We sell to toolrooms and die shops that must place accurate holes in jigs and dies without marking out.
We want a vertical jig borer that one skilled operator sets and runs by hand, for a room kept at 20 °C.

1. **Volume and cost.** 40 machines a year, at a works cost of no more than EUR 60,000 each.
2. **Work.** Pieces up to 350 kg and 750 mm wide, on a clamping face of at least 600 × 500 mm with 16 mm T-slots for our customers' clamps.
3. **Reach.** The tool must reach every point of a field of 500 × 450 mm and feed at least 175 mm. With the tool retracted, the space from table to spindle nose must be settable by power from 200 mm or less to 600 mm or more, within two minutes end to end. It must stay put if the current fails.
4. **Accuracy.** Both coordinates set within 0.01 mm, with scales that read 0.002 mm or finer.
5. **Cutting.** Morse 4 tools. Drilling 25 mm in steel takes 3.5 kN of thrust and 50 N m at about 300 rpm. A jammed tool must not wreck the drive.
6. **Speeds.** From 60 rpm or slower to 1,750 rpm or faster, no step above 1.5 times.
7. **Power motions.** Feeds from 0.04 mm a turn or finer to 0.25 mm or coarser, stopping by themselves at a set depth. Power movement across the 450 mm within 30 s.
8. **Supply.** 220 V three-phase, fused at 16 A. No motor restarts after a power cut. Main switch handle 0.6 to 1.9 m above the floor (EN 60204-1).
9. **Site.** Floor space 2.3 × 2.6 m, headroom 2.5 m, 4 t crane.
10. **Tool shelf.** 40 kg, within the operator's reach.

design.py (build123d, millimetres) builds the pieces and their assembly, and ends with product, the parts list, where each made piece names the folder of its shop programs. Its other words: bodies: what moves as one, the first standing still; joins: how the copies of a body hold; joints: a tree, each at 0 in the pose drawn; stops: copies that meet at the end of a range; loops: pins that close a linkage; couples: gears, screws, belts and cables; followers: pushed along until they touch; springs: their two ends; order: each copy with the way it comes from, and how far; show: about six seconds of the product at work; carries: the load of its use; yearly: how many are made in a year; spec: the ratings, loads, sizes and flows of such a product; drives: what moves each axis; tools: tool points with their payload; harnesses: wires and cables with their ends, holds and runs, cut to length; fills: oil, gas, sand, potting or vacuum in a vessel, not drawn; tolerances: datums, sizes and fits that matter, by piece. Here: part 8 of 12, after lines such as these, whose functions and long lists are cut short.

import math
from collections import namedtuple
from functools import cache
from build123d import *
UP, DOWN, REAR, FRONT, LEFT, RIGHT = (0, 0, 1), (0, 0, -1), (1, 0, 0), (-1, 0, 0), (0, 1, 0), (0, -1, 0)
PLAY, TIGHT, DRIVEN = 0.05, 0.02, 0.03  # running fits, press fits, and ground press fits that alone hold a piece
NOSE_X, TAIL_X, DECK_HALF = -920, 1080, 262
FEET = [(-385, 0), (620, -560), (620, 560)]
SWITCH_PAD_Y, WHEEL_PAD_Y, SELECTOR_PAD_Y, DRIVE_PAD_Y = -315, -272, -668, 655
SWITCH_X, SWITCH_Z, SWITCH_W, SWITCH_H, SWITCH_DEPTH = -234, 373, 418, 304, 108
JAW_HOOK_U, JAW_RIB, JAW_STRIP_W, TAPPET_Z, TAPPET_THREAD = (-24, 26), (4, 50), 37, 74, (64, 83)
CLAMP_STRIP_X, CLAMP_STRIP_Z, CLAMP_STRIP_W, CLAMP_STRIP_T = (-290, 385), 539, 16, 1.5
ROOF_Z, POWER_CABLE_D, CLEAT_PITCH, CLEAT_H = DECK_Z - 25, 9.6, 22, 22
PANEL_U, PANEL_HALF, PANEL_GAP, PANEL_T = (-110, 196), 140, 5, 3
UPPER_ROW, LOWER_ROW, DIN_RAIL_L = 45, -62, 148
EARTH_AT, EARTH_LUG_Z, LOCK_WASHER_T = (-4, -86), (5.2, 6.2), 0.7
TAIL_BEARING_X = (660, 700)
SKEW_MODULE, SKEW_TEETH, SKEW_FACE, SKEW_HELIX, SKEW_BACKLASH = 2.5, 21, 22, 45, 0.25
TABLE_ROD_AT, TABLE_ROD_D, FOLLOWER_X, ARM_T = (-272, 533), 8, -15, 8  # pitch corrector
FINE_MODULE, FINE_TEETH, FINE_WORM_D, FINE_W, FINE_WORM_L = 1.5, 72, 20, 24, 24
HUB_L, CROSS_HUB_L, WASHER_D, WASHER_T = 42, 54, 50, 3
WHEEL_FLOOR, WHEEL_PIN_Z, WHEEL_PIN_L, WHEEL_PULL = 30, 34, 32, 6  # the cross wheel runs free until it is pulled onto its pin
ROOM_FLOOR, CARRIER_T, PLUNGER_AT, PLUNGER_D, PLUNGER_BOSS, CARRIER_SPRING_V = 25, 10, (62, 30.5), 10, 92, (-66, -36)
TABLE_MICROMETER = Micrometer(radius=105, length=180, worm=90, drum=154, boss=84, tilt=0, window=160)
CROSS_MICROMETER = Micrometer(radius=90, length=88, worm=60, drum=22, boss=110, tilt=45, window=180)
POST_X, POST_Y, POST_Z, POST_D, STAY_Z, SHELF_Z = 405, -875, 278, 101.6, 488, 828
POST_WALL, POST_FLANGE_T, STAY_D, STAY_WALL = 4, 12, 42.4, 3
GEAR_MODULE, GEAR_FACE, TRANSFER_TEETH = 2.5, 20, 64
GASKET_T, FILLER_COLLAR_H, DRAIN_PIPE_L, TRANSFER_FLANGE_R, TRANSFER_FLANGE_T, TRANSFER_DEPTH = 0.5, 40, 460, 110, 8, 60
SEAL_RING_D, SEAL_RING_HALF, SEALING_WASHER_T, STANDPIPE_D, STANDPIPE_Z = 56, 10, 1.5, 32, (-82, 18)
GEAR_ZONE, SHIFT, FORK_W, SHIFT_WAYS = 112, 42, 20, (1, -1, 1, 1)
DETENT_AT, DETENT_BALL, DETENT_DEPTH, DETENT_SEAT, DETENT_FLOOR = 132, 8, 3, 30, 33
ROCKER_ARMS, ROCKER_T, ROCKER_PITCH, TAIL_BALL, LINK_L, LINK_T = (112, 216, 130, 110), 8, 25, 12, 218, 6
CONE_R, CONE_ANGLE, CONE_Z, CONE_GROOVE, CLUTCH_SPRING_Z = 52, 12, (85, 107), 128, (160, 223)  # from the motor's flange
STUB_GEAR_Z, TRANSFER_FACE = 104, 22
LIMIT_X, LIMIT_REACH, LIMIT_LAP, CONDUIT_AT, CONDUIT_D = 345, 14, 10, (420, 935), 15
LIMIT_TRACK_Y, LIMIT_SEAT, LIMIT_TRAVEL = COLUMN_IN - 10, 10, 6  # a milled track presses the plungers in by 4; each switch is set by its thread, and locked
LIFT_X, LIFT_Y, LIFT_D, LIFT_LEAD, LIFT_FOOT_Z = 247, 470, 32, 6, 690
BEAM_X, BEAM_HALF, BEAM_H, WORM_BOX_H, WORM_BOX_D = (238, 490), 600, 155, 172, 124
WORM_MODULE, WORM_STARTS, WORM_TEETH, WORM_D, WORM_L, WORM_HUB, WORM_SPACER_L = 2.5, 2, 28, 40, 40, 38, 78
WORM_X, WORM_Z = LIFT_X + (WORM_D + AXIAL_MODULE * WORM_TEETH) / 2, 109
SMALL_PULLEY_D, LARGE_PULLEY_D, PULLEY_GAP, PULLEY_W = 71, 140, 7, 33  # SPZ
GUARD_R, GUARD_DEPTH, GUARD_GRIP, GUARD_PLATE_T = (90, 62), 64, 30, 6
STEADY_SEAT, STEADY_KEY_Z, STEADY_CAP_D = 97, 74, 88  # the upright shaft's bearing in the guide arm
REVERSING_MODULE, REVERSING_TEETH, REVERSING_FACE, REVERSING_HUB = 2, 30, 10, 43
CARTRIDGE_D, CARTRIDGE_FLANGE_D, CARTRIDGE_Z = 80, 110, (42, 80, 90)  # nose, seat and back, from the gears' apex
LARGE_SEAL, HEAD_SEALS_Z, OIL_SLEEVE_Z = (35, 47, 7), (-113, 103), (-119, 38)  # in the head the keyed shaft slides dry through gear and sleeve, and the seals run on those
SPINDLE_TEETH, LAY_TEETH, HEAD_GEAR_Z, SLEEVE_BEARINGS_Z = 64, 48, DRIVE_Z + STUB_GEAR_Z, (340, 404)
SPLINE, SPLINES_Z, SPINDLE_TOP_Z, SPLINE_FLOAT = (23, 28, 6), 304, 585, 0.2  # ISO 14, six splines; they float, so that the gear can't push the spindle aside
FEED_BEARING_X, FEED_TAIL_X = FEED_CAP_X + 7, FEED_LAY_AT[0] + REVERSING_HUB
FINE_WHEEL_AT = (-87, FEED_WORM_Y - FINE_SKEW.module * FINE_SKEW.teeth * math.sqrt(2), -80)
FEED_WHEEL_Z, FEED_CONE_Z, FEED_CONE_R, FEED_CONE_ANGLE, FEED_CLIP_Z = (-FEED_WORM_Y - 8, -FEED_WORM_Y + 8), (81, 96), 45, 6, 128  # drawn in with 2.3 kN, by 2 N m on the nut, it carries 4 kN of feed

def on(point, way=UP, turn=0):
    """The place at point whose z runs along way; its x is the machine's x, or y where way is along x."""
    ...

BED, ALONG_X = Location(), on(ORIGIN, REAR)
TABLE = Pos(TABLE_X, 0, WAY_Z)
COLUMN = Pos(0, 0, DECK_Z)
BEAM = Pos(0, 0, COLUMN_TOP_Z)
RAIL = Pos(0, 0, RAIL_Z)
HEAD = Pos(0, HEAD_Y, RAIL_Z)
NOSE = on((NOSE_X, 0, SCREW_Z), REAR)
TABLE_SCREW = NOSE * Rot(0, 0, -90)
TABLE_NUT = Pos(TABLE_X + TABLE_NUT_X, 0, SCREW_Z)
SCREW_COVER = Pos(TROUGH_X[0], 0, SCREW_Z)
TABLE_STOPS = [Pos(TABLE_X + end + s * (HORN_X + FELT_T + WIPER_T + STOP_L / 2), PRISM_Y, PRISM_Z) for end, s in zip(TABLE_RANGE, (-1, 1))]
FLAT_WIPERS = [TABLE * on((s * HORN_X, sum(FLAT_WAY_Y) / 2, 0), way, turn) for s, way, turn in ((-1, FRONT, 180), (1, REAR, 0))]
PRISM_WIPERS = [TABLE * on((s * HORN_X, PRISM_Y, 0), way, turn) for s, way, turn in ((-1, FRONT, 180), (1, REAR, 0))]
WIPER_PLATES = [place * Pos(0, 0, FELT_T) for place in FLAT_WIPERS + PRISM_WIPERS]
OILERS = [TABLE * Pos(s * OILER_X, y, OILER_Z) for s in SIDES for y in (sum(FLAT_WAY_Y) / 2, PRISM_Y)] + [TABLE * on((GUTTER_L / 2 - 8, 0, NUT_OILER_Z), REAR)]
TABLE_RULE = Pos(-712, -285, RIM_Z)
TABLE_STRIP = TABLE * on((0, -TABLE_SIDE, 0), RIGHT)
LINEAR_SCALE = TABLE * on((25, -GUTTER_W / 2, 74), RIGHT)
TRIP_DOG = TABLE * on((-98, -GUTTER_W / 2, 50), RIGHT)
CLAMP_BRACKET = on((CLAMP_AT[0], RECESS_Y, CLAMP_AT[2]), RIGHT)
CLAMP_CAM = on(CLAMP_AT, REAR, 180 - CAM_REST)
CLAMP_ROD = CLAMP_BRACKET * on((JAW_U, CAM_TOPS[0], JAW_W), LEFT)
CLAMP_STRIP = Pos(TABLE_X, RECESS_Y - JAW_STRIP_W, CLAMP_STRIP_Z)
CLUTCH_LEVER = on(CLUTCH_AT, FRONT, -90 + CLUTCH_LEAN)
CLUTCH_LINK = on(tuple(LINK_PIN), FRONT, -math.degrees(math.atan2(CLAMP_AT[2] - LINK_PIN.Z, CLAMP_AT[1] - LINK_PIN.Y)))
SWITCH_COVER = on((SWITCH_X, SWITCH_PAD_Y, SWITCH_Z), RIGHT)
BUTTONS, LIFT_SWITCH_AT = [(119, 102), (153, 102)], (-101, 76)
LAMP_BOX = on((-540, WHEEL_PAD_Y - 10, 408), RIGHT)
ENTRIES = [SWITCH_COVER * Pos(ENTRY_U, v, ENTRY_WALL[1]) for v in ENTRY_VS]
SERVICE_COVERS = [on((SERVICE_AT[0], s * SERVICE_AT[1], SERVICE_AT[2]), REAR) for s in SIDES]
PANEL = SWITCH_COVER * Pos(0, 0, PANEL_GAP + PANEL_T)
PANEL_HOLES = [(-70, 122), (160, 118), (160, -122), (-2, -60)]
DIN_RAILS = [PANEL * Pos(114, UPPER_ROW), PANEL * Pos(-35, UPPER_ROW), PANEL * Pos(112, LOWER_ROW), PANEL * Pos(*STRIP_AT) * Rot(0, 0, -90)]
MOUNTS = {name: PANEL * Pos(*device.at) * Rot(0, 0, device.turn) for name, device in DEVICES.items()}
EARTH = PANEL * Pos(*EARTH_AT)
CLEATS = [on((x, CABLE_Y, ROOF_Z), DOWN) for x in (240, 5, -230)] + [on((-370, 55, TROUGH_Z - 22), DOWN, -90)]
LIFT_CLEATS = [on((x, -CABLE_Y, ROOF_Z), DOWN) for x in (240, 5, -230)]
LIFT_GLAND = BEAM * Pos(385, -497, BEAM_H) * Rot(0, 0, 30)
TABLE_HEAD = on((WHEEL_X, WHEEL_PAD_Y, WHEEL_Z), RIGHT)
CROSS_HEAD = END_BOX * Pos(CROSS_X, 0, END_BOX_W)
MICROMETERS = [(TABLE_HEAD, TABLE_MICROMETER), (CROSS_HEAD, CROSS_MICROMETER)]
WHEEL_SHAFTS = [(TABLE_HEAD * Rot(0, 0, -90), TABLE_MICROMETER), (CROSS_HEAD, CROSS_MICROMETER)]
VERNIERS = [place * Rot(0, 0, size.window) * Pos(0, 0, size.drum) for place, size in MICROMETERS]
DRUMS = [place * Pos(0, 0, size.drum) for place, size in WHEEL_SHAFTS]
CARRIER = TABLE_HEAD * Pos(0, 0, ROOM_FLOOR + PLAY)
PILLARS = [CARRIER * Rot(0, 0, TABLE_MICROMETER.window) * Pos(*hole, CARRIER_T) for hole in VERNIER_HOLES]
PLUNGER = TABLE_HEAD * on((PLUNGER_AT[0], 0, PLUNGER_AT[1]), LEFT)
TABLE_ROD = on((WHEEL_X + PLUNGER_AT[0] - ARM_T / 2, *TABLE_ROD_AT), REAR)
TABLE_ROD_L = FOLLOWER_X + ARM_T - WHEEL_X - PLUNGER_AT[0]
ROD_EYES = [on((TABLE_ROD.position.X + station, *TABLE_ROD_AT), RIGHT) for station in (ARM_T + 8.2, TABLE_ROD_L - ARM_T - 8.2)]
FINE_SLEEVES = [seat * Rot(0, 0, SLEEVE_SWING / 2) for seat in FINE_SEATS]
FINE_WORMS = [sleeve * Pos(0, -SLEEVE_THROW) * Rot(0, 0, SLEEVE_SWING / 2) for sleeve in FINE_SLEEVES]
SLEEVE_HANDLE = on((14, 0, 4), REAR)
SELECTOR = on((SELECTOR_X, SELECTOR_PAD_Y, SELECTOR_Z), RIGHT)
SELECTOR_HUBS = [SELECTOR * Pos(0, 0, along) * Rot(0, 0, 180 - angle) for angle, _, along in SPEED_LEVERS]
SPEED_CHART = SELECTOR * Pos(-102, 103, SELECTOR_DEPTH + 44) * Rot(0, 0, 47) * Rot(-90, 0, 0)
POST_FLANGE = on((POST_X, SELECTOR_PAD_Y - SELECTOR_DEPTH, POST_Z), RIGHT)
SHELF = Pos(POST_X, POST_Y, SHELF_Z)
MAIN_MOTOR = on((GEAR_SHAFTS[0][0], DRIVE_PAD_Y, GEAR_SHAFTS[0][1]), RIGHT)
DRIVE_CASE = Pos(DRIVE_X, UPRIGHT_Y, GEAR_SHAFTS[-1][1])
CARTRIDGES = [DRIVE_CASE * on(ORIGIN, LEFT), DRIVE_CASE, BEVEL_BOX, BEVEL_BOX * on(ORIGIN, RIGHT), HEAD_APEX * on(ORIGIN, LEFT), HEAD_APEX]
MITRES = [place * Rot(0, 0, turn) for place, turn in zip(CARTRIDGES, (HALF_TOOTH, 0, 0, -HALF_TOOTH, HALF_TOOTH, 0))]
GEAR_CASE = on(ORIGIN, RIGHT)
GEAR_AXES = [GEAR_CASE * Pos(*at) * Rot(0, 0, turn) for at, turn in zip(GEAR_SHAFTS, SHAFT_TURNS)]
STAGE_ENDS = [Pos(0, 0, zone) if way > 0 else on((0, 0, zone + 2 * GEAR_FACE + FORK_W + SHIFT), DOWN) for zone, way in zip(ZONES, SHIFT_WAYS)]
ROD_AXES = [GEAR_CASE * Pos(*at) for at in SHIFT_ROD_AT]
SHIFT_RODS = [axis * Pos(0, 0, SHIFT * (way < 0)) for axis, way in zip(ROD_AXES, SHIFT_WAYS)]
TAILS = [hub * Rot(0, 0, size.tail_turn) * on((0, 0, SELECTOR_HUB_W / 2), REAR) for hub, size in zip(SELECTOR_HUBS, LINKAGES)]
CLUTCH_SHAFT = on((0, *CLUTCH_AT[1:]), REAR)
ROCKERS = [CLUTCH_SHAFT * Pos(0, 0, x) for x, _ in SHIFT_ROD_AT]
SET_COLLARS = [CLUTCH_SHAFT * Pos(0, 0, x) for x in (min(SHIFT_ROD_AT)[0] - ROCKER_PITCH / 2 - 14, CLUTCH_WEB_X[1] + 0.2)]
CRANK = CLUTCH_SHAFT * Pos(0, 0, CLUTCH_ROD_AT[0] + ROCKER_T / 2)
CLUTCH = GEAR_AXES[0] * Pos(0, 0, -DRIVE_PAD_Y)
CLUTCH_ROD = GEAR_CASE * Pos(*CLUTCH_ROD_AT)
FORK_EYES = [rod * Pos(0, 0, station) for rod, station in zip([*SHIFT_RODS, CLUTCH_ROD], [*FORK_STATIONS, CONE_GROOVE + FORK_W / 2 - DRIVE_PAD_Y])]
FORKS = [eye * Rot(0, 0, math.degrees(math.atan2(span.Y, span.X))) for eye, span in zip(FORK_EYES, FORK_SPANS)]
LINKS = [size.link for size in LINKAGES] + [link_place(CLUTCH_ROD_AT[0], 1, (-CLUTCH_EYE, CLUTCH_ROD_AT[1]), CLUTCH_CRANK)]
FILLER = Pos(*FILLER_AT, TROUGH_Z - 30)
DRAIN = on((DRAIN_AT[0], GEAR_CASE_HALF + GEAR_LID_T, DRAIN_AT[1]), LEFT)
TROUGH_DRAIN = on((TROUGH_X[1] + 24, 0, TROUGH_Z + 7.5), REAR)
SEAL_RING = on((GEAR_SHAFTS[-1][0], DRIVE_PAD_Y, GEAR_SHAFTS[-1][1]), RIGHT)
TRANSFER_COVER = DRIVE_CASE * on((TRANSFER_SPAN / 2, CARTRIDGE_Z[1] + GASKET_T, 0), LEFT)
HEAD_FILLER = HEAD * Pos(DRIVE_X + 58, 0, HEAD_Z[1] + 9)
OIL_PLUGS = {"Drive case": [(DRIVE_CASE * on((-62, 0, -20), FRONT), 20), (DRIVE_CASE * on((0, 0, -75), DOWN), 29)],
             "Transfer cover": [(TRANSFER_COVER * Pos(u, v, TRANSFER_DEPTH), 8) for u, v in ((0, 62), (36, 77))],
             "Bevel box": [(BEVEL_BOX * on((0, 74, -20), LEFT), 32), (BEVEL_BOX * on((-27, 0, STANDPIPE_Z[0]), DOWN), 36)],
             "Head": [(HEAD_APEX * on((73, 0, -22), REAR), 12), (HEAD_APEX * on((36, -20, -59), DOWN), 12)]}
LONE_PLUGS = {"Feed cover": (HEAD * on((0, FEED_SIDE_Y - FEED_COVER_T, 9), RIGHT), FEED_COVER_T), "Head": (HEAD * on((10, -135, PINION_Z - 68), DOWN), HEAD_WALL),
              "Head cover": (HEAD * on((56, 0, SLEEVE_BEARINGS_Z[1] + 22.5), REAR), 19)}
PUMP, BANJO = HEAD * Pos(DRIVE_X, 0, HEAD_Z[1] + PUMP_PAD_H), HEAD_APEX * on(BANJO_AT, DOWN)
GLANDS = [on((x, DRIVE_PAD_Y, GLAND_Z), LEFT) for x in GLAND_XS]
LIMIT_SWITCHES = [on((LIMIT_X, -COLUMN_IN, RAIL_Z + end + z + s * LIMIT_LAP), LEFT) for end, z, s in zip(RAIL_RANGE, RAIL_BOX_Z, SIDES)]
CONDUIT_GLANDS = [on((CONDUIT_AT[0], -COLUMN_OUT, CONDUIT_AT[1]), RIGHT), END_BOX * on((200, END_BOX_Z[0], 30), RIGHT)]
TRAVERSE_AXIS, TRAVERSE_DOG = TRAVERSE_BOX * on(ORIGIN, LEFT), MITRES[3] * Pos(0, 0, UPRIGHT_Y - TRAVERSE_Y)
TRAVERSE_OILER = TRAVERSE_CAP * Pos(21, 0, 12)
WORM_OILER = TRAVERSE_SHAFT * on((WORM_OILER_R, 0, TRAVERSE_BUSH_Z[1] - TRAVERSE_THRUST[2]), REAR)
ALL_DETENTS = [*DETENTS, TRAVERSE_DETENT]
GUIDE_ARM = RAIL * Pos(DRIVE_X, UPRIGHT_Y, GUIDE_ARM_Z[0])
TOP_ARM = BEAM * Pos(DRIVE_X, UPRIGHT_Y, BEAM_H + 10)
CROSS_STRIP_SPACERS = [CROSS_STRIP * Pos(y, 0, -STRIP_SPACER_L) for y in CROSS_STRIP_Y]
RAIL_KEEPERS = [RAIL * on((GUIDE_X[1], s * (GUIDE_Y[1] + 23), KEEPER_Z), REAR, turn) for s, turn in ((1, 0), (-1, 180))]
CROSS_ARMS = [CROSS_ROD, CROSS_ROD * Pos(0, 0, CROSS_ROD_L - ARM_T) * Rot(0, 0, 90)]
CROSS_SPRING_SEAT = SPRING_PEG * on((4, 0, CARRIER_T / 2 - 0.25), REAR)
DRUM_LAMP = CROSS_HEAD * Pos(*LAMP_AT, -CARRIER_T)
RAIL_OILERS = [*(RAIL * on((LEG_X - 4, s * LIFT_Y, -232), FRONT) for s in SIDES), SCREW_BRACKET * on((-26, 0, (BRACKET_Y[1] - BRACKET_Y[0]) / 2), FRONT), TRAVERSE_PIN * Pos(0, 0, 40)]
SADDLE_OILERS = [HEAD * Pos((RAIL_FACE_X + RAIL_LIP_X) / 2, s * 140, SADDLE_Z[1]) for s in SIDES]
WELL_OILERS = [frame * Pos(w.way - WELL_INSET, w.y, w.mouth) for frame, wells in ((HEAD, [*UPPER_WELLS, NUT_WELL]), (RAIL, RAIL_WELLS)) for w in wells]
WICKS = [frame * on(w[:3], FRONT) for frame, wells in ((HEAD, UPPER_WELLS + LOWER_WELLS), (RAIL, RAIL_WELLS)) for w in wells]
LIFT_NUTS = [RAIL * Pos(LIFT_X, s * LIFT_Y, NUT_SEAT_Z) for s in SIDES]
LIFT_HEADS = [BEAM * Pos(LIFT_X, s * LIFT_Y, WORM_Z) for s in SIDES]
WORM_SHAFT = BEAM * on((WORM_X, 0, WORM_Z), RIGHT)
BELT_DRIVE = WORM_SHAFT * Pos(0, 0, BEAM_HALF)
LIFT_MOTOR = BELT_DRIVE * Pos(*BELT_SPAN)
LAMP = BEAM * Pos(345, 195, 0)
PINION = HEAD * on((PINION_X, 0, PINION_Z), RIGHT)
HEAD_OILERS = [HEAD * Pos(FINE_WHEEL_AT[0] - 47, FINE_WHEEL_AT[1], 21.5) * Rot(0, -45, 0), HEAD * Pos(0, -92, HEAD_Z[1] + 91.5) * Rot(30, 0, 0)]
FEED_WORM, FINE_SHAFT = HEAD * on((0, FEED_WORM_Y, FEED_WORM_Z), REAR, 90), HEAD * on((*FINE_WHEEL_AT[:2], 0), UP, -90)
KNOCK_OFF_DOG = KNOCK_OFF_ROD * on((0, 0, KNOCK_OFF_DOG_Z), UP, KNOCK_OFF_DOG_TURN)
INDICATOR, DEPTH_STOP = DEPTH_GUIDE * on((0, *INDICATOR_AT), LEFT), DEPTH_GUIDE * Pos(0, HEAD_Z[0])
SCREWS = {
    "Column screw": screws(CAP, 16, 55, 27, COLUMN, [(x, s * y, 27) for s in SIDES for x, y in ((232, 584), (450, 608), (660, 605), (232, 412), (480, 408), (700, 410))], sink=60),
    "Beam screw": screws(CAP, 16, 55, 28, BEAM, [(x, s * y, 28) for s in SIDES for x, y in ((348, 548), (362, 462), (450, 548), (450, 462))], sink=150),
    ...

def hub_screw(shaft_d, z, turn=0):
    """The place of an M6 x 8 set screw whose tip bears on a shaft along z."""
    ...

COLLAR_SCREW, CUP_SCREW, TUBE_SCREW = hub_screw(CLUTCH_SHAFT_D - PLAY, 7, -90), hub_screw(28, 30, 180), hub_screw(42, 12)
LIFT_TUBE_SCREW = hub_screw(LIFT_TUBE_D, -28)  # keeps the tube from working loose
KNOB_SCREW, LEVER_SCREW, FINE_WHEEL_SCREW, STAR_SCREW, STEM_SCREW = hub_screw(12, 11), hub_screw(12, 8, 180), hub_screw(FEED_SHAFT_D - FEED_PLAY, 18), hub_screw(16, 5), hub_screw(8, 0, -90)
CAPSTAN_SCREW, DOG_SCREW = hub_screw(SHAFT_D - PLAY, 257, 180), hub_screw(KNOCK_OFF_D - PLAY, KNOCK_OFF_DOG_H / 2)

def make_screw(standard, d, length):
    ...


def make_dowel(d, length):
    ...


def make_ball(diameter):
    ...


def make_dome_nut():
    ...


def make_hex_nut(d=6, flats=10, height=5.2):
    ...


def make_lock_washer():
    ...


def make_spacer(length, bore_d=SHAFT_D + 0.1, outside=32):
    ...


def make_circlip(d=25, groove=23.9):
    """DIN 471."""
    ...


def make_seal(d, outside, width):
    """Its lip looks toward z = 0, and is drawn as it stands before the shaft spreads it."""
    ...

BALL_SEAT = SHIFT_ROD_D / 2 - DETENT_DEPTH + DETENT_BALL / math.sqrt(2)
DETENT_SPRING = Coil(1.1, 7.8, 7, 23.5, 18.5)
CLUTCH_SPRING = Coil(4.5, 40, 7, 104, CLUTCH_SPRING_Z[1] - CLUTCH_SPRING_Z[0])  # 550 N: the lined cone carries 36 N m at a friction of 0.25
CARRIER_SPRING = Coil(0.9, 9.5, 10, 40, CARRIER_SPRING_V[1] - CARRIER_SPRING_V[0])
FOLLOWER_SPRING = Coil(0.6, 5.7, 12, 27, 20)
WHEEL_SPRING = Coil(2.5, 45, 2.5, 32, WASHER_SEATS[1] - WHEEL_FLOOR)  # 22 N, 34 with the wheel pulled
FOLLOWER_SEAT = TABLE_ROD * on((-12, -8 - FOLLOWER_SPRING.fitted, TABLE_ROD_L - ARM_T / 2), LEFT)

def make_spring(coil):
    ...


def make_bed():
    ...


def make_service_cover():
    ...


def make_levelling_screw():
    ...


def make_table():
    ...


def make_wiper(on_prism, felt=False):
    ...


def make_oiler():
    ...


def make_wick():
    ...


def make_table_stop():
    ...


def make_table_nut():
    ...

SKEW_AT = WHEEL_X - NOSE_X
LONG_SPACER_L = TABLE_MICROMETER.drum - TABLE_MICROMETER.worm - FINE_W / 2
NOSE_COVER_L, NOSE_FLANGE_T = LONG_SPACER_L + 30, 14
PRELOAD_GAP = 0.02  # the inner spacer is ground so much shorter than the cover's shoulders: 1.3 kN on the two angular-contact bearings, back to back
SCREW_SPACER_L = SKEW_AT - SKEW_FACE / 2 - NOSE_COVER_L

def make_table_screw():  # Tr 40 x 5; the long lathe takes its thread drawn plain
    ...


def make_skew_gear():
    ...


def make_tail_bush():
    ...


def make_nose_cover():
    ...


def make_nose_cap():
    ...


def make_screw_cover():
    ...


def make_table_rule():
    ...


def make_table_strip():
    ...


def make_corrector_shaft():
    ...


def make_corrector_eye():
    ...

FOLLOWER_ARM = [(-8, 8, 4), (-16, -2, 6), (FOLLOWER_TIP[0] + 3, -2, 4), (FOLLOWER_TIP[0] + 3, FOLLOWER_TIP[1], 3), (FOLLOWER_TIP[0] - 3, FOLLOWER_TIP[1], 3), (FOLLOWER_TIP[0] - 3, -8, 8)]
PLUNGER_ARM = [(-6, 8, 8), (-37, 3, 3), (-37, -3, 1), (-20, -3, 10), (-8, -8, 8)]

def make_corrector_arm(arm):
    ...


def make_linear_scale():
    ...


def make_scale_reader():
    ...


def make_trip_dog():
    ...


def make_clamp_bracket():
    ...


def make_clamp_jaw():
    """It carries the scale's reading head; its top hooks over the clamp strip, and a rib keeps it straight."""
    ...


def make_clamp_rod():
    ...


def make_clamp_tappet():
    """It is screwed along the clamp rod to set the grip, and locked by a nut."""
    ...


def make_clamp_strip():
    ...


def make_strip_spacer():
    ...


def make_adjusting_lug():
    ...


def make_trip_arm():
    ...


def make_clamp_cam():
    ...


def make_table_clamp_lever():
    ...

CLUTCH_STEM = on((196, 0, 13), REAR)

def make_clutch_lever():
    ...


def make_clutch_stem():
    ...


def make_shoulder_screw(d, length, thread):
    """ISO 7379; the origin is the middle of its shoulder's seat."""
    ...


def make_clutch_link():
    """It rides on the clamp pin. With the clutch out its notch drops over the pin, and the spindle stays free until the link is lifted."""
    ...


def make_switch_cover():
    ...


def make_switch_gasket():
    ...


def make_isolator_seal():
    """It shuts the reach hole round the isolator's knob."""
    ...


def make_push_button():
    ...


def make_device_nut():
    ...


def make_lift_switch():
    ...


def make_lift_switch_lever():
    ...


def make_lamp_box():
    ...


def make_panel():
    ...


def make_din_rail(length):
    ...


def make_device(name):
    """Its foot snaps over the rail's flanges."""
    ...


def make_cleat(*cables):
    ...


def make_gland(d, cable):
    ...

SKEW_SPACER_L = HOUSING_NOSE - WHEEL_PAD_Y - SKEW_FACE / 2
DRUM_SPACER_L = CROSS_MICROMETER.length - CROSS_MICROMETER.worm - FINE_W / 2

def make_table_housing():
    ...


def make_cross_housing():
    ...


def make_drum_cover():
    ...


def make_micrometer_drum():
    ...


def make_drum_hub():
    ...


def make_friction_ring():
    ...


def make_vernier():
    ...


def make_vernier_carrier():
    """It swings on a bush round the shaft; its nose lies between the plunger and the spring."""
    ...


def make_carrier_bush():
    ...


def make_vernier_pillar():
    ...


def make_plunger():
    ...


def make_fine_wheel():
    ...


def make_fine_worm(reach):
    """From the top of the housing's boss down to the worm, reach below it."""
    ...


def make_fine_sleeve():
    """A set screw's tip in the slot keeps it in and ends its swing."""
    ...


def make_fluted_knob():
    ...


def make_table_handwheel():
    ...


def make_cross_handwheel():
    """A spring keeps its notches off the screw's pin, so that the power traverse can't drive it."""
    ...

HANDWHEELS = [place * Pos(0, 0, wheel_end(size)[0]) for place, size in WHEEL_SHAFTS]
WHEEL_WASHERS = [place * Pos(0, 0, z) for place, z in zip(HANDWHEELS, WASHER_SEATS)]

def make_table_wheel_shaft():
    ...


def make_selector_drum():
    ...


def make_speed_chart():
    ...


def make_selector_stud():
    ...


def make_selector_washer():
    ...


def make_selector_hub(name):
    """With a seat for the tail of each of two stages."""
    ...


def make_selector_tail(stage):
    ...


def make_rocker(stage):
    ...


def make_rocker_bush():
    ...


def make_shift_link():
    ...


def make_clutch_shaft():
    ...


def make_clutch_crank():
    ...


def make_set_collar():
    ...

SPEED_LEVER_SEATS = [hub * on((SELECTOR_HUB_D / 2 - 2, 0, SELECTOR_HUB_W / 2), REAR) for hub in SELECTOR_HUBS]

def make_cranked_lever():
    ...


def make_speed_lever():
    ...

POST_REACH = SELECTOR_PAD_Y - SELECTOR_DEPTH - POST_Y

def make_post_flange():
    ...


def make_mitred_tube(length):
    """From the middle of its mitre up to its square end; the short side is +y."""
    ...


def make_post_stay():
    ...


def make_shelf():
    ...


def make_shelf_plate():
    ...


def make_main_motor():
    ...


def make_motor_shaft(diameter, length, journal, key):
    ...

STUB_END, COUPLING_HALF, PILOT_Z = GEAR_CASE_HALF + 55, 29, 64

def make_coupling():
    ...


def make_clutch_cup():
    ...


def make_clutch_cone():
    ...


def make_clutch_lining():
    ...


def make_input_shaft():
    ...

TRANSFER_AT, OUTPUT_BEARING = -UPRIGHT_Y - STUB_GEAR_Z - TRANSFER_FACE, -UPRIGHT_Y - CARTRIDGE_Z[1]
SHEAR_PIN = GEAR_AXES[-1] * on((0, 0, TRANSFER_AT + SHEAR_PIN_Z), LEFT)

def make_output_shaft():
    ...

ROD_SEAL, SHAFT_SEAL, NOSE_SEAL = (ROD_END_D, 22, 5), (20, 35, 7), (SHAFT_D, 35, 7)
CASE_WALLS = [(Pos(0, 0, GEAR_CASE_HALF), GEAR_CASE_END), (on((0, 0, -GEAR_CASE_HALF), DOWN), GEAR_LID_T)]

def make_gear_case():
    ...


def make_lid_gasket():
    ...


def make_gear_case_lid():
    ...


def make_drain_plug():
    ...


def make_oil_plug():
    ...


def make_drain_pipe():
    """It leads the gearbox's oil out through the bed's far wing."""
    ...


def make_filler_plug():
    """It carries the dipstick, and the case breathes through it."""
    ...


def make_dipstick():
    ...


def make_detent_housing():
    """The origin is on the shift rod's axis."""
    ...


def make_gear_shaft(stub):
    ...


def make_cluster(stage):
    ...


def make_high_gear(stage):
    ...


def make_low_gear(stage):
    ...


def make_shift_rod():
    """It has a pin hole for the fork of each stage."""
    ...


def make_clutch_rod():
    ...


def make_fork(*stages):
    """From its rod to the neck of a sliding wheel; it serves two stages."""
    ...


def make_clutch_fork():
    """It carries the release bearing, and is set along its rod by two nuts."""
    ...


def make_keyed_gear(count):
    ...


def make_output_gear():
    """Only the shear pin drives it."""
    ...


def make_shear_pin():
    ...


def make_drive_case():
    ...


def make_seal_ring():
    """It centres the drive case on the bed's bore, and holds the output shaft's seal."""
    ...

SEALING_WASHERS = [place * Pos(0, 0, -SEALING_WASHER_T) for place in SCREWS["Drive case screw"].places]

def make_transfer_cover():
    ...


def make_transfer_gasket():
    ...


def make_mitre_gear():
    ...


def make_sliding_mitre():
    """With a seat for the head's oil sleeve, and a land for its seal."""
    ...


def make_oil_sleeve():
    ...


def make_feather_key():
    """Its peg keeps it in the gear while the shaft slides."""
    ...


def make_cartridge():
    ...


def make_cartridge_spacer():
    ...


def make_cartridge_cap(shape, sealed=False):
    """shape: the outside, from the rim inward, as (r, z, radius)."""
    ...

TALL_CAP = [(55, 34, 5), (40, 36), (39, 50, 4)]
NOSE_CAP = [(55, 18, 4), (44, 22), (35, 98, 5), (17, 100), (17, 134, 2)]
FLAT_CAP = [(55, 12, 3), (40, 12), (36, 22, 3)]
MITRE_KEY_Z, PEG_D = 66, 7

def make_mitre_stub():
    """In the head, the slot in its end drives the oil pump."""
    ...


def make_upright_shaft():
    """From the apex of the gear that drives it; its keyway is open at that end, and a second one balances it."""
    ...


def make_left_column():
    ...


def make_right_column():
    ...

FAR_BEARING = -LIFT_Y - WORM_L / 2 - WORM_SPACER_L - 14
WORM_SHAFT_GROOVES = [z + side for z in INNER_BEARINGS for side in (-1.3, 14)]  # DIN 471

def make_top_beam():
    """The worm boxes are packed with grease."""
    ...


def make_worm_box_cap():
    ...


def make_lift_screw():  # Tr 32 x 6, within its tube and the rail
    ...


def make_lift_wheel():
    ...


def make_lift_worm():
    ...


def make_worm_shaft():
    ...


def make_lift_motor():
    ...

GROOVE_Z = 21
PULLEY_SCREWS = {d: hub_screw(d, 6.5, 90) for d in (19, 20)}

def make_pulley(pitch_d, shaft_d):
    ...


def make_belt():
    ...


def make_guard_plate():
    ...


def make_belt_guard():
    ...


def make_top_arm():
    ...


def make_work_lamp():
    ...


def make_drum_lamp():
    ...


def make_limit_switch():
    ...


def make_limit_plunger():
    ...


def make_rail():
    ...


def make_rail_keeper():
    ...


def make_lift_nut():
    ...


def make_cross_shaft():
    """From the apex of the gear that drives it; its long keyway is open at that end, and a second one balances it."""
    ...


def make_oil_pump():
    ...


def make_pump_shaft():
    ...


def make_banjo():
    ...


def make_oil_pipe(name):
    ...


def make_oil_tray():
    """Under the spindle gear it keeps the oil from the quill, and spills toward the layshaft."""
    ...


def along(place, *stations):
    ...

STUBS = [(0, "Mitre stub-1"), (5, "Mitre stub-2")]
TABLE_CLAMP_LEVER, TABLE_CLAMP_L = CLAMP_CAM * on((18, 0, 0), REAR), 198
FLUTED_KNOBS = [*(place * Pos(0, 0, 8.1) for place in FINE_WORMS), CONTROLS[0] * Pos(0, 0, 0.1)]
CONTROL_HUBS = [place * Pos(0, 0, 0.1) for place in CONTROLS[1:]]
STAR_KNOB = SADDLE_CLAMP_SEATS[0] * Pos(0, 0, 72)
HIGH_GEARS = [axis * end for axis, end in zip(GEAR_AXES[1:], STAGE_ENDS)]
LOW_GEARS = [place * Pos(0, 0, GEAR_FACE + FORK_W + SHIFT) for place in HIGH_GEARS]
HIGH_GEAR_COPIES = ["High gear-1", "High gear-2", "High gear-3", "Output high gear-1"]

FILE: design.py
HUB_SCREWS = {
    **{f"Fluted knob-{k + 1}": place * KNOB_SCREW for k, place in enumerate(FLUTED_KNOBS)},
    **{f"Control hub-{k + 1}": place * LEVER_SCREW for k, place in enumerate(CONTROL_HUBS)},
    "Fine feed handwheel-1": HEAD * Pos(FINE_WHEEL_AT) * FINE_WHEEL_SCREW,
    "Star knob-1": STAR_KNOB * STAR_SCREW,
    "Depth slide-1": INDICATOR * STEM_SCREW,
    **{f"Set collar-{k + 1}": place * COLLAR_SCREW for k, place in enumerate(SET_COLLARS)},
    "Clutch cup-1": CLUTCH * CUP_SCREW,
    "Motor pulley-1": LIFT_MOTOR * Pos(0, 0, PULLEY_GAP) * PULLEY_SCREWS[19],
    "Worm shaft pulley-1": BELT_DRIVE * Pos(0, 0, PULLEY_GAP) * PULLEY_SCREWS[20],
    "Guide arm-1": GUIDE_ARM * TUBE_SCREW,
    "Knock-off dog-1": KNOCK_OFF_DOG * DOG_SCREW,
    "Capstan hub-1": PINION * CAPSTAN_SCREW,
    **{f"Lift nut-{k + 1}": place * LIFT_TUBE_SCREW for k, place in enumerate(LIFT_NUTS)},
    **{copy: place * hub_screw(SPLINE[1] - PLAY, GEAR_FACE + 6) for copy, place in zip(HIGH_GEAR_COPIES, HIGH_GEARS)},
    **{f"Low gear {stage}-1": place * hub_screw(SPLINE[1] - PLAY, -6) for stage, place in zip("ABCD", LOW_GEARS)},
}


def places(table, kind):
    return [place for fitting in table.values() if fitting.kind == kind for place in fitting.places]


def fitted(standard, d, length):
    return at([place for s in SCREWS.values() if s[:3] == (standard, d, length) for place in s.places], make_screw(standard, d, length))


def at(where, piece):
    return [place * piece for place in where]


ROD_SEALS = [axis * inside * Pos(0, 0, wall - ROD_SEAL[2]) for inside, wall in CASE_WALLS for axis in ROD_AXES]
SHAFT_SEALS = [axis * CASE_WALLS[k][0] * Pos(0, 0, CASE_WALLS[k][1] - SHAFT_SEAL[2]) for axis, k in ((CLUTCH_ROD, 0), (CLUTCH_ROD, 1), (GEAR_AXES[0], 1), (GEAR_AXES[4], 1))]
CIRCLIPS = [GEAR_AXES[-1] * Pos(0, 0, TRANSFER_AT - 1.25), *(MITRES[k] * Pos(0, 0, STUB_GEAR_Z + TRANSFER_FACE + 0.05) for k, _ in STUBS), PINION * Pos(0, 0, FEED_CLIP_Z + 0.05)]
SMALL_CIRCLIPS = [TRAVERSE_DOG * Pos(0, 0, REVERSING_HUB + 0.05), FEED_WORM * Pos(0, 0, FEED_BEARING_X - 1.25), *(WORM_SHAFT * Pos(0, 0, z + 0.05) for z in WORM_SHAFT_GROOVES)]

if __name__ == "__main__":
    assembly = Compound(children=[
        BED * make_bed(),  # Bed-1
        *at([Pos(*foot) for foot in FEET], make_levelling_screw()),  # Levelling screw

        TABLE * make_table(),  # Table-1
        *at(WIPER_PLATES[:2], make_wiper(False)),  # Flat wiper
        *at(FLAT_WIPERS, make_wiper(False, felt=True)),  # Flat felt
        *at(WIPER_PLATES[2:], make_wiper(True)),  # Prism wiper
        *at(PRISM_WIPERS, make_wiper(True, felt=True)),  # Prism felt
        *at(OILERS + RAIL_OILERS + SADDLE_OILERS + HEAD_OILERS + [TRAVERSE_OILER] + WELL_OILERS + [WORM_OILER], make_oiler()),  # Oiler
        *at(WICKS, make_wick()),  # Wick
        *at(TABLE_STOPS, make_table_stop()),  # Table stop
        TABLE_NUT * make_table_nut(),  # Table nut-1
        TABLE_SCREW * make_table_screw(),  # Table screw-1
        *at([TABLE_SCREW * Pos(0, 0, SKEW_AT), WHEEL_SHAFTS[0][0] * Pos(0, 0, WHEEL_PAD_Y)], make_skew_gear()),  # Skew gear
        NOSE * Pos(0, 0, NOSE_COVER_L) * make_spacer(SCREW_SPACER_L),  # Screw spacer-1
        *at([place * Pos(0, 0, z + PRELOAD_GAP / 2) for place, z in ((TABLE_HEAD, TABLE_MICROMETER.worm + FINE_W / 2), (NOSE, 15))], make_spacer(LONG_SPACER_L - PRELOAD_GAP)),  # Long spacer
        NOSE * Pos(0, 0, -DRUM_SPACER_L) * make_spacer(DRUM_SPACER_L),  # Cross drum spacer-2
        NOSE * Pos(0, 0, TAIL_BEARING_X[0] - NOSE_X) * make_tail_bush(),  # Tail bush-1
        NOSE * make_nose_cover(),  # Nose cover-1
        NOSE * make_nose_cap(),  # Nose cap-1
        SCREW_COVER * make_screw_cover(),  # Screw cover-1
        TABLE_RULE * make_table_rule(),  # Table rule-1
        TABLE_STRIP * make_table_strip(),  # Table correction strip-1
        TABLE_ROD * make_corrector_shaft(),  # Table corrector rod-1
        *at(ROD_EYES, make_corrector_eye()),  # Corrector eye
        TABLE_ROD * Pos(0, 0, TABLE_ROD_L - ARM_T) * make_corrector_arm(FOLLOWER_ARM),  # Corrector follower-1
        *at([TABLE_ROD, CROSS_ARMS[1]], make_corrector_arm(PLUNGER_ARM)),  # Corrector arm
        FOLLOWER_SEAT * make_spring(FOLLOWER_SPRING),  # Follower spring-1
        PLUNGER * make_plunger(),  # Corrector plunger-1
        *at([PLUNGER * Pos(0, 0, CARRIER_SPRING_V[0]), CROSS_SPRING_SEAT], make_spring(CARRIER_SPRING)),  # Carrier spring
        CARRIER * make_vernier_carrier(),  # Vernier carrier-1
        TABLE_HEAD * Pos(0, 0, ROOM_FLOOR) * make_carrier_bush(),  # Carrier bush-1
        *at(PILLARS, make_vernier_pillar()),  # Vernier pillar
        LINEAR_SCALE * make_linear_scale(),  # Linear scale-1
        CLAMP_BRACKET * make_scale_reader(),  # Scale reader-1
        TRIP_DOG * make_trip_dog(),  # Trip dog-1
        CLAMP_BRACKET * make_clamp_bracket(),  # Clamp bracket-1
        CLAMP_BRACKET * make_clamp_jaw(),  # Clamp jaw-1
        CLAMP_BRACKET * make_adjusting_lug(),  # Adjusting lug-1
        CLAMP_ROD * make_clamp_rod(),  # Clamp rod-1
        CLAMP_ROD * Pos(0, 0, TAPPET_Z) * make_clamp_tappet(),  # Clamp tappet-1
        CLAMP_STRIP * make_clamp_strip(),  # Table clamp strip-1
        *at([CLAMP_STRIP * Pos(x, 0, CLAMP_STRIP_T) for x in CLAMP_STRIP_X] + CROSS_STRIP_SPACERS, make_strip_spacer()),  # Strip spacer
        CLAMP_BRACKET * make_trip_arm(),  # Trip arm-1
        CLAMP_CAM * make_clamp_cam(),  # Table clamp cam-1
        CLAMP_CAM * Pos(0, 0, -28) * make_dowel(10, 70),  # Clamp pin-1
        TABLE_CLAMP_LEVER * make_table_clamp_lever(),  # Table clamp lever-1
        CLUTCH_LEVER * make_clutch_lever(),  # Clutch lever-1
        CLUTCH_LEVER * CLUTCH_STEM * make_clutch_stem(),  # Clutch lever stem-1
        CLUTCH_SHAFT * make_clutch_shaft(),  # Clutch shaft-1
        CRANK * make_clutch_crank(),  # Clutch crank-1
        *at(SET_COLLARS, make_set_collar()),  # Set collar
        CLUTCH_ROD * make_clutch_rod(),  # Clutch rod-1
        FORKS[4] * make_clutch_fork(),  # Clutch fork-1
        CLUTCH * make_clutch_cup(),  # Clutch cup-1
        CLUTCH * make_clutch_cone(),  # Clutch cone-1
        CLUTCH * make_clutch_lining(),  # Clutch lining-1
        *at(along(FORK_EYES[-1], -FORK_W / 2 - 8, FORK_W / 2) + [place * Pos(0, 0, -LIMIT_SEAT) for place in LIMIT_SWITCHES], make_hex_nut(16, 24, 8)),  # Adjusting nut
        CLUTCH * Pos(0, 0, CLUTCH_SPRING_Z[0]) * make_spring(CLUTCH_SPRING),  # Clutch spring-1
        CLUTCH * Pos(0, 0, CLUTCH_SPRING_Z[1]) * make_selector_washer(),  # Selector washer-2
        CLUTCH_LINK * make_clutch_link(),  # Clutch link-1
        SWITCH_COVER * make_switch_cover(),  # Switch cover-1
        SWITCH_COVER * make_isolator_seal(),  # Isolator seal-1
        SWITCH_COVER * Pos(*BUTTONS[0], SWITCH_DEPTH - 14) * make_push_button(),  # Start button-1
        SWITCH_COVER * Pos(*BUTTONS[1], SWITCH_DEPTH - 14) * make_push_button(),  # Stop button-1
        SWITCH_COVER * Pos(*LIFT_SWITCH_AT, SWITCH_DEPTH - 26) * make_lift_switch(),  # Lift switch-1
        SWITCH_COVER * Pos(*LIFT_SWITCH_AT, SWITCH_DEPTH - 26) * make_lift_switch_lever(),  # Lift switch lever-1
        *at([SWITCH_COVER * Pos(*centre, SWITCH_DEPTH - sunk) for centre, sunk in zip((*BUTTONS, LIFT_SWITCH_AT), (20, 20, 32))], make_device_nut()),  # Device nut
        LAMP_BOX * make_lamp_box(),  # Lamp switch box-1
        PANEL * make_panel(),  # Switch panel-1
        *at([SWITCH_COVER * Pos(*hole) for hole in PANEL_HOLES], make_spacer(PANEL_GAP, 6.6, 14)),  # Panel spacer
        *at(DIN_RAILS, make_din_rail(DIN_RAIL_L)),  # DIN rail
        MOUNTS["Isolator"] * make_device("Isolator"),  # Isolator-1
        MOUNTS["Fuse holder"] * make_device("Fuse holder"),  # Fuse holder-1
        MOUNTS["Main breaker"] * make_device("Main breaker"),  # Main breaker-1
        MOUNTS["Lift breaker"] * make_device("Lift breaker"),  # Lift breaker-1
        MOUNTS["Control transformer"] * make_device("Control transformer"),  # Control transformer-1
        MOUNTS["Main contactor"] * make_device("Main contactor"),  # Main contactor-1
        MOUNTS["Lift contactors"] * make_device("Lift contactors"),  # Lift contactors-1
        MOUNTS["Terminal strip"] * make_device("Terminal strip"),  # Terminal strip-1
        EARTH * Pos(0, 0, -PANEL_T) * make_dowel(6, 20),  # Earth stud-1
        *at(along(EARTH, 0, EARTH_LUG_Z[1] + LOCK_WASHER_T), make_hex_nut()),  # Earth nut
        EARTH * Pos(0, 0, EARTH_LUG_Z[1]) * make_lock_washer(),  # Earth lock washer-1
        *at(CLEATS + LIFT_CLEATS, make_cleat(POWER_CABLE_D, POWER_CABLE_D)),  # Cable cleat
        *at([*GLANDS, *ENTRIES, LIFT_GLAND], make_gland(20, POWER_CABLE_D)),  # Cable gland
        SWITCH_COVER * make_switch_gasket(),  # Switch cover gasket-1
        *at(SERVICE_COVERS, make_service_cover()),  # Service cover
        TABLE_HEAD * make_table_housing(),  # Table drum housing-1
        CROSS_HEAD * make_cross_housing(),  # Cross drum housing-1
        WHEEL_SHAFTS[0][0] * make_table_wheel_shaft(),  # Table wheel shaft-1
        TABLE_HEAD * Pos(0, 0, WHEEL_PAD_Y + SKEW_FACE / 2) * make_spacer(SKEW_SPACER_L),  # Skew gear spacer-1
        *at([place * Pos(0, 0, size.length) for place, size in MICROMETERS], make_drum_cover()),  # Drum cover
        *at(DRUMS, make_micrometer_drum()),  # Micrometer drum
        *at(DRUMS, make_drum_hub()),  # Drum hub
        *at(DRUMS, make_friction_ring()),  # Drum friction ring
        *at(VERNIERS, make_vernier()),  # Vernier
        *at([place * Pos(0, 0, size.worm) for place, size in WHEEL_SHAFTS], make_fine_wheel()),  # Fine worm wheel
        CROSS_HEAD * Pos(0, 0, CROSS_MICROMETER.worm + FINE_W / 2) * make_spacer(DRUM_SPACER_L),  # Cross drum spacer-1
        FINE_WORMS[0] * make_fine_worm(TABLE_MICROMETER.boss),  # Table fine worm-1
        FINE_WORMS[1] * make_fine_worm(CROSS_MICROMETER.boss),  # Cross fine worm-1
        *at(FINE_SLEEVES, make_fine_sleeve()),  # Fine worm sleeve
        *at([place * SLEEVE_HANDLE for place in FINE_SLEEVES], make_dowel(5, 50)),  # Sleeve handle
        *at(FLUTED_KNOBS, make_fluted_knob()),  # Fluted knob
        HANDWHEELS[0] * make_table_handwheel(),  # Table handwheel-1
        HANDWHEELS[1] * make_cross_handwheel(),  # Cross handwheel-1
        HANDWHEELS[1] * Pos(0, 0, WHEEL_FLOOR) * make_spring(WHEEL_SPRING),  # Handwheel spring-1
        *at(WHEEL_WASHERS, make_spacer(WASHER_T, 17, WASHER_D)),  # Handwheel washer
        *at([place * Pos(0, 0, WASHER_T) for place in WHEEL_WASHERS], make_dome_nut()),  # Handwheel nut
        SELECTOR * make_selector_drum(),  # Selector drum-1
        SPEED_CHART * make_speed_chart(),  # Speed chart-1
        SELECTOR * make_selector_stud(),  # Selector stud-1
        SELECTOR * make_selector_washer(),  # Selector washer-1
        *at(SELECTOR_HUBS[::2], make_selector_hub("Selector hub AC")),  # Selector hub AC
        *at(SELECTOR_HUBS[1::2], make_selector_hub("Selector hub BD")),  # Selector hub BD
        TAILS[0] * make_selector_tail(0),  # Selector tail A-1
        TAILS[1] * make_selector_tail(1),  # Selector tail B-1
        TAILS[2] * make_selector_tail(2),  # Selector tail C-1
        TAILS[3] * make_selector_tail(3),  # Selector tail D-1
        ROCKERS[0] * make_rocker(0),  # Rocker A-1
        ROCKERS[1] * make_rocker(1),  # Rocker B-1
        ROCKERS[2] * make_rocker(2),  # Rocker C-1
        ROCKERS[3] * make_rocker(3),  # Rocker D-1
        *at([place * Pos(0, 0, PLAY - ROCKER_PITCH / 2) for place in ROCKERS], make_rocker_bush()),  # Rocker bush
        *at([place * Pos(0, 0, 0.1) for place in LINKS], make_shift_link()),  # Shift link
        *at([place * Pos(x, 0) for place in LINKS for x in (0, LINK_L)] + along(CLUTCH_LINK, -0.1), make_shoulder_screw(8, LINK_T + 0.4, 6)),  # Shift link pivot
        *at(SPEED_LEVER_SEATS[1::2], make_speed_lever()),  # Speed lever
        *at(SPEED_LEVER_SEATS[::2], make_cranked_lever()),  # Cranked speed lever
        POST_FLANGE * make_post_flange(),  # Post flange-1
        on((POST_X, POST_Y, POST_Z), LEFT, 180) * make_mitred_tube(POST_REACH - POST_FLANGE_T),  # Post elbow-1
        Pos(POST_X, POST_Y, POST_Z) * make_mitred_tube(SHELF_Z - POST_Z),  # Post-1
        on((POST_X, POST_Y, STAY_Z), LEFT) * make_post_stay(),  # Post stay-1
        SHELF * make_shelf(),  # Shelf-1
        SHELF * Pos(0, 0, 5) * make_shelf_plate(),  # Shelf plate-1
        MAIN_MOTOR * make_main_motor(),  # Main motor-1
        CLUTCH * make_motor_shaft(28, 60, 30, 40),  # Main motor shaft-1
        CLUTCH * make_input_shaft(),  # Input shaft-1
        GEAR_AXES[-1] * make_output_shaft(),  # Output shaft-1
        *at([axis * Pos(0, 0, -STUB_END) for axis in GEAR_AXES[::4]], make_coupling()),  # Shaft coupling
        *at(CIRCLIPS, make_circlip()),  # Circlip
        GEAR_CASE * make_gear_case(),  # Gear case-1
        GEAR_CASE * make_gear_case_lid(),  # Gear case lid-1
        *at(ROD_SEALS, make_seal(*ROD_SEAL)),  # Rod seal
        *at(SHAFT_SEALS, make_seal(*SHAFT_SEAL)),  # Shaft seal
        FILLER * make_filler_plug(),  # Filler plug-1
        FILLER * make_dipstick(),  # Dipstick-1
        DRAIN * make_drain_pipe(),  # Drain pipe-1
        *at([DRAIN * Pos(0, 0, DRAIN_PIPE_L), TROUGH_DRAIN], make_drain_plug()),  # Drain plug
        GEAR_CASE * make_lid_gasket(),  # Lid gasket-1
        *at(GEAR_AXES[::4], make_gear_shaft(True)),  # Gearbox end shaft
        *at(GEAR_AXES[1:4], make_gear_shaft(False)),  # Gearbox shaft
        GEAR_AXES[0] * STAGE_ENDS[0] * make_cluster(0),  # Cluster gear A-1
        GEAR_AXES[1] * STAGE_ENDS[1] * make_cluster(1),  # Cluster gear B-1
        GEAR_AXES[2] * STAGE_ENDS[2] * make_cluster(2),  # Cluster gear C-1
        GEAR_AXES[3] * STAGE_ENDS[3] * make_cluster(3),  # Cluster gear D-1
        *at(HIGH_GEARS[:3], make_high_gear(0)),  # High gear
        HIGH_GEARS[3] * make_high_gear(3),  # Output high gear-1
        LOW_GEARS[0] * make_low_gear(0),  # Low gear A-1
        LOW_GEARS[1] * make_low_gear(1),  # Low gear B-1
        LOW_GEARS[2] * make_low_gear(2),  # Low gear C-1
        LOW_GEARS[3] * make_low_gear(3),  # Low gear D-1
        *at(SHIFT_RODS, make_shift_rod()),  # Shift rod
        *at(FORKS[:2], make_fork(0, 1)),  # Short shift fork
        *at(FORKS[2:4], make_fork(2, 3)),  # Long shift fork
        *at(ALL_DETENTS, make_detent_housing()),  # Detent housing
        *at([place * Pos(0, 0, BALL_SEAT) for place in ALL_DETENTS], make_ball(DETENT_BALL)),  # Detent ball
        *at([place * Pos(0, 0, DETENT_FLOOR - DETENT_SPRING.fitted) for place in ALL_DETENTS], make_spring(DETENT_SPRING)),  # Detent spring
        DRIVE_CASE * make_drive_case(),  # Drive case-1
        TRANSFER_COVER * make_transfer_cover(),  # Transfer cover-1
        TRANSFER_COVER * make_transfer_gasket(),  # Transfer gasket-1
        SEAL_RING * make_seal_ring(),  # Output spigot-1
        *at(SEALING_WASHERS, make_spacer(SEALING_WASHER_T, 12.2, 18)),  # Copper washer
        *at([place for plugs in (*OIL_PLUGS.values(), LONE_PLUGS.values()) for place, _ in plugs], make_oil_plug()),  # Oil plug
        HEAD_FILLER * make_oil_plug(),  # Oil plug-12
        PUMP * make_oil_pump(),  # Oil pump-1
        PUMP * make_pump_shaft(),  # Oil pump shaft-1
        BANJO * make_banjo(),  # Banjo union-1
        PUMP * make_oil_pipe("Suction pipe"),  # Suction pipe-1
        PUMP * make_oil_pipe("Worm oil pipe"),  # Worm oil pipe-1
        HEAD * Pos(0, 0, HEAD_GEAR_Z - 4) * make_oil_tray(),  # Oil tray-1
        GEAR_AXES[-1] * Pos(0, 0, TRANSFER_AT) * make_output_gear(),  # Output transfer gear-1
        SHEAR_PIN * make_shear_pin(),  # Shear pin-1

        MITRES[0] * Pos(0, 0, STUB_GEAR_Z) * make_keyed_gear(TRANSFER_TEETH),  # Transfer gear-1
        *at([MITRES[k] for k in (0, 1, 3, 5)], make_mitre_gear()),  # Mitre gear
        *at([MITRES[2], MITRES[4]], make_sliding_mitre()),  # Sliding mitre gear
        MITRES[4] * make_oil_sleeve(),  # Oil sleeve-1
        *at([CARTRIDGES[4] * on((0, 0, z), way) for z, way in zip(HEAD_SEALS_Z, (DOWN, UP))] + [SEAL_RING * Pos(0, 0, SEAL_RING_HALF - LARGE_SEAL[2])], make_seal(*LARGE_SEAL)),  # Large seal
        *at([place * Pos(0, 0, MITRE_KEY_Z) for place in MITRES[1:5]] + along(GUIDE_ARM, STEADY_KEY_Z), make_feather_key()),  # Feather key
        *at(CARTRIDGES, make_cartridge()),  # Cartridge
        *at([place * Pos(0, 0, CARTRIDGE_Z[0] + 15) for place in MITRES], make_cartridge_spacer()),  # Cartridge spacer
        *at([place * Pos(0, 0, CARTRIDGE_Z[2]) for place in CARTRIDGES[1:3]], make_cartridge_cap(TALL_CAP)),  # Upright shaft cap
        CARTRIDGES[3] * Pos(0, 0, CARTRIDGE_Z[2]) * make_cartridge_cap(NOSE_CAP),  # Cross shaft nose-1
        CARTRIDGES[4] * Pos(0, 0, CARTRIDGE_Z[2]) * make_cartridge_cap(FLAT_CAP, sealed=True),  # Cross shaft cap-1
        *at(MITRES[::5], make_mitre_stub()),  # Mitre stub
        MITRES[1] * make_upright_shaft(),  # Upright shaft-1
        MITRES[3] * make_cross_shaft(),  # Cross shaft-1
        COLUMN * make_left_column(),  # Left column-1
        COLUMN * make_right_column(),  # Right column-1
        *at(LIMIT_SWITCHES, make_limit_switch()),  # Limit switch
        *at(LIMIT_SWITCHES, make_limit_plunger()),  # Limit switch plunger
        *at(CONDUIT_GLANDS, make_gland(20, CONDUIT_D)),  # Conduit gland
        DRUM_LAMP * make_drum_lamp(),  # Drum lamp-1
        BEAM * make_top_beam(),  # Top beam-1
        *at([place * Pos(0, 0, WORM_BOX_H - WORM_Z) for place in LIFT_HEADS], make_worm_box_cap()),  # Worm box cap
        *at(LIFT_HEADS, make_lift_screw()),  # Lift screw
        *at(LIFT_HEADS, make_lift_wheel()),  # Lift worm wheel
        *at(along(WORM_SHAFT, -LIFT_Y, LIFT_Y), make_lift_worm()),  # Lift worm
        WORM_SHAFT * make_worm_shaft(),  # Worm shaft-1
        *at(along(WORM_SHAFT, FAR_BEARING + 14, LIFT_Y + WORM_HUB), make_spacer(WORM_SPACER_L, 20.1, 28)),  # Worm spacer
        LIFT_MOTOR * make_lift_motor(),  # Lift motor-1
        LIFT_MOTOR * make_motor_shaft(19, 40, 20, 25),  # Lift motor shaft-1
        LIFT_MOTOR * Pos(0, 0, PULLEY_GAP) * make_pulley(SMALL_PULLEY_D, 19),  # Motor pulley-1
        BELT_DRIVE * Pos(0, 0, PULLEY_GAP) * make_pulley(LARGE_PULLEY_D, 20),  # Worm shaft pulley-1
        BELT_DRIVE * Pos(0, 0, PULLEY_GAP + GROOVE_Z) * make_belt(),  # Lift belt-1
        BELT_DRIVE * make_guard_plate(),  # Guard plate-1
        BELT_DRIVE * Pos(0, 0, GUARD_PLATE_T) * make_belt_guard(),  # Belt guard-1
        TOP_ARM * make_top_arm(),  # Top arm-1
        LAMP * make_work_lamp(),  # Work lamp-1
        RAIL * make_rail(),  # Cross rail-1
        *at(RAIL_KEEPERS, make_rail_keeper()),  # Rail keeper
        *at(LIFT_NUTS, make_lift_nut()),  # Lift nut
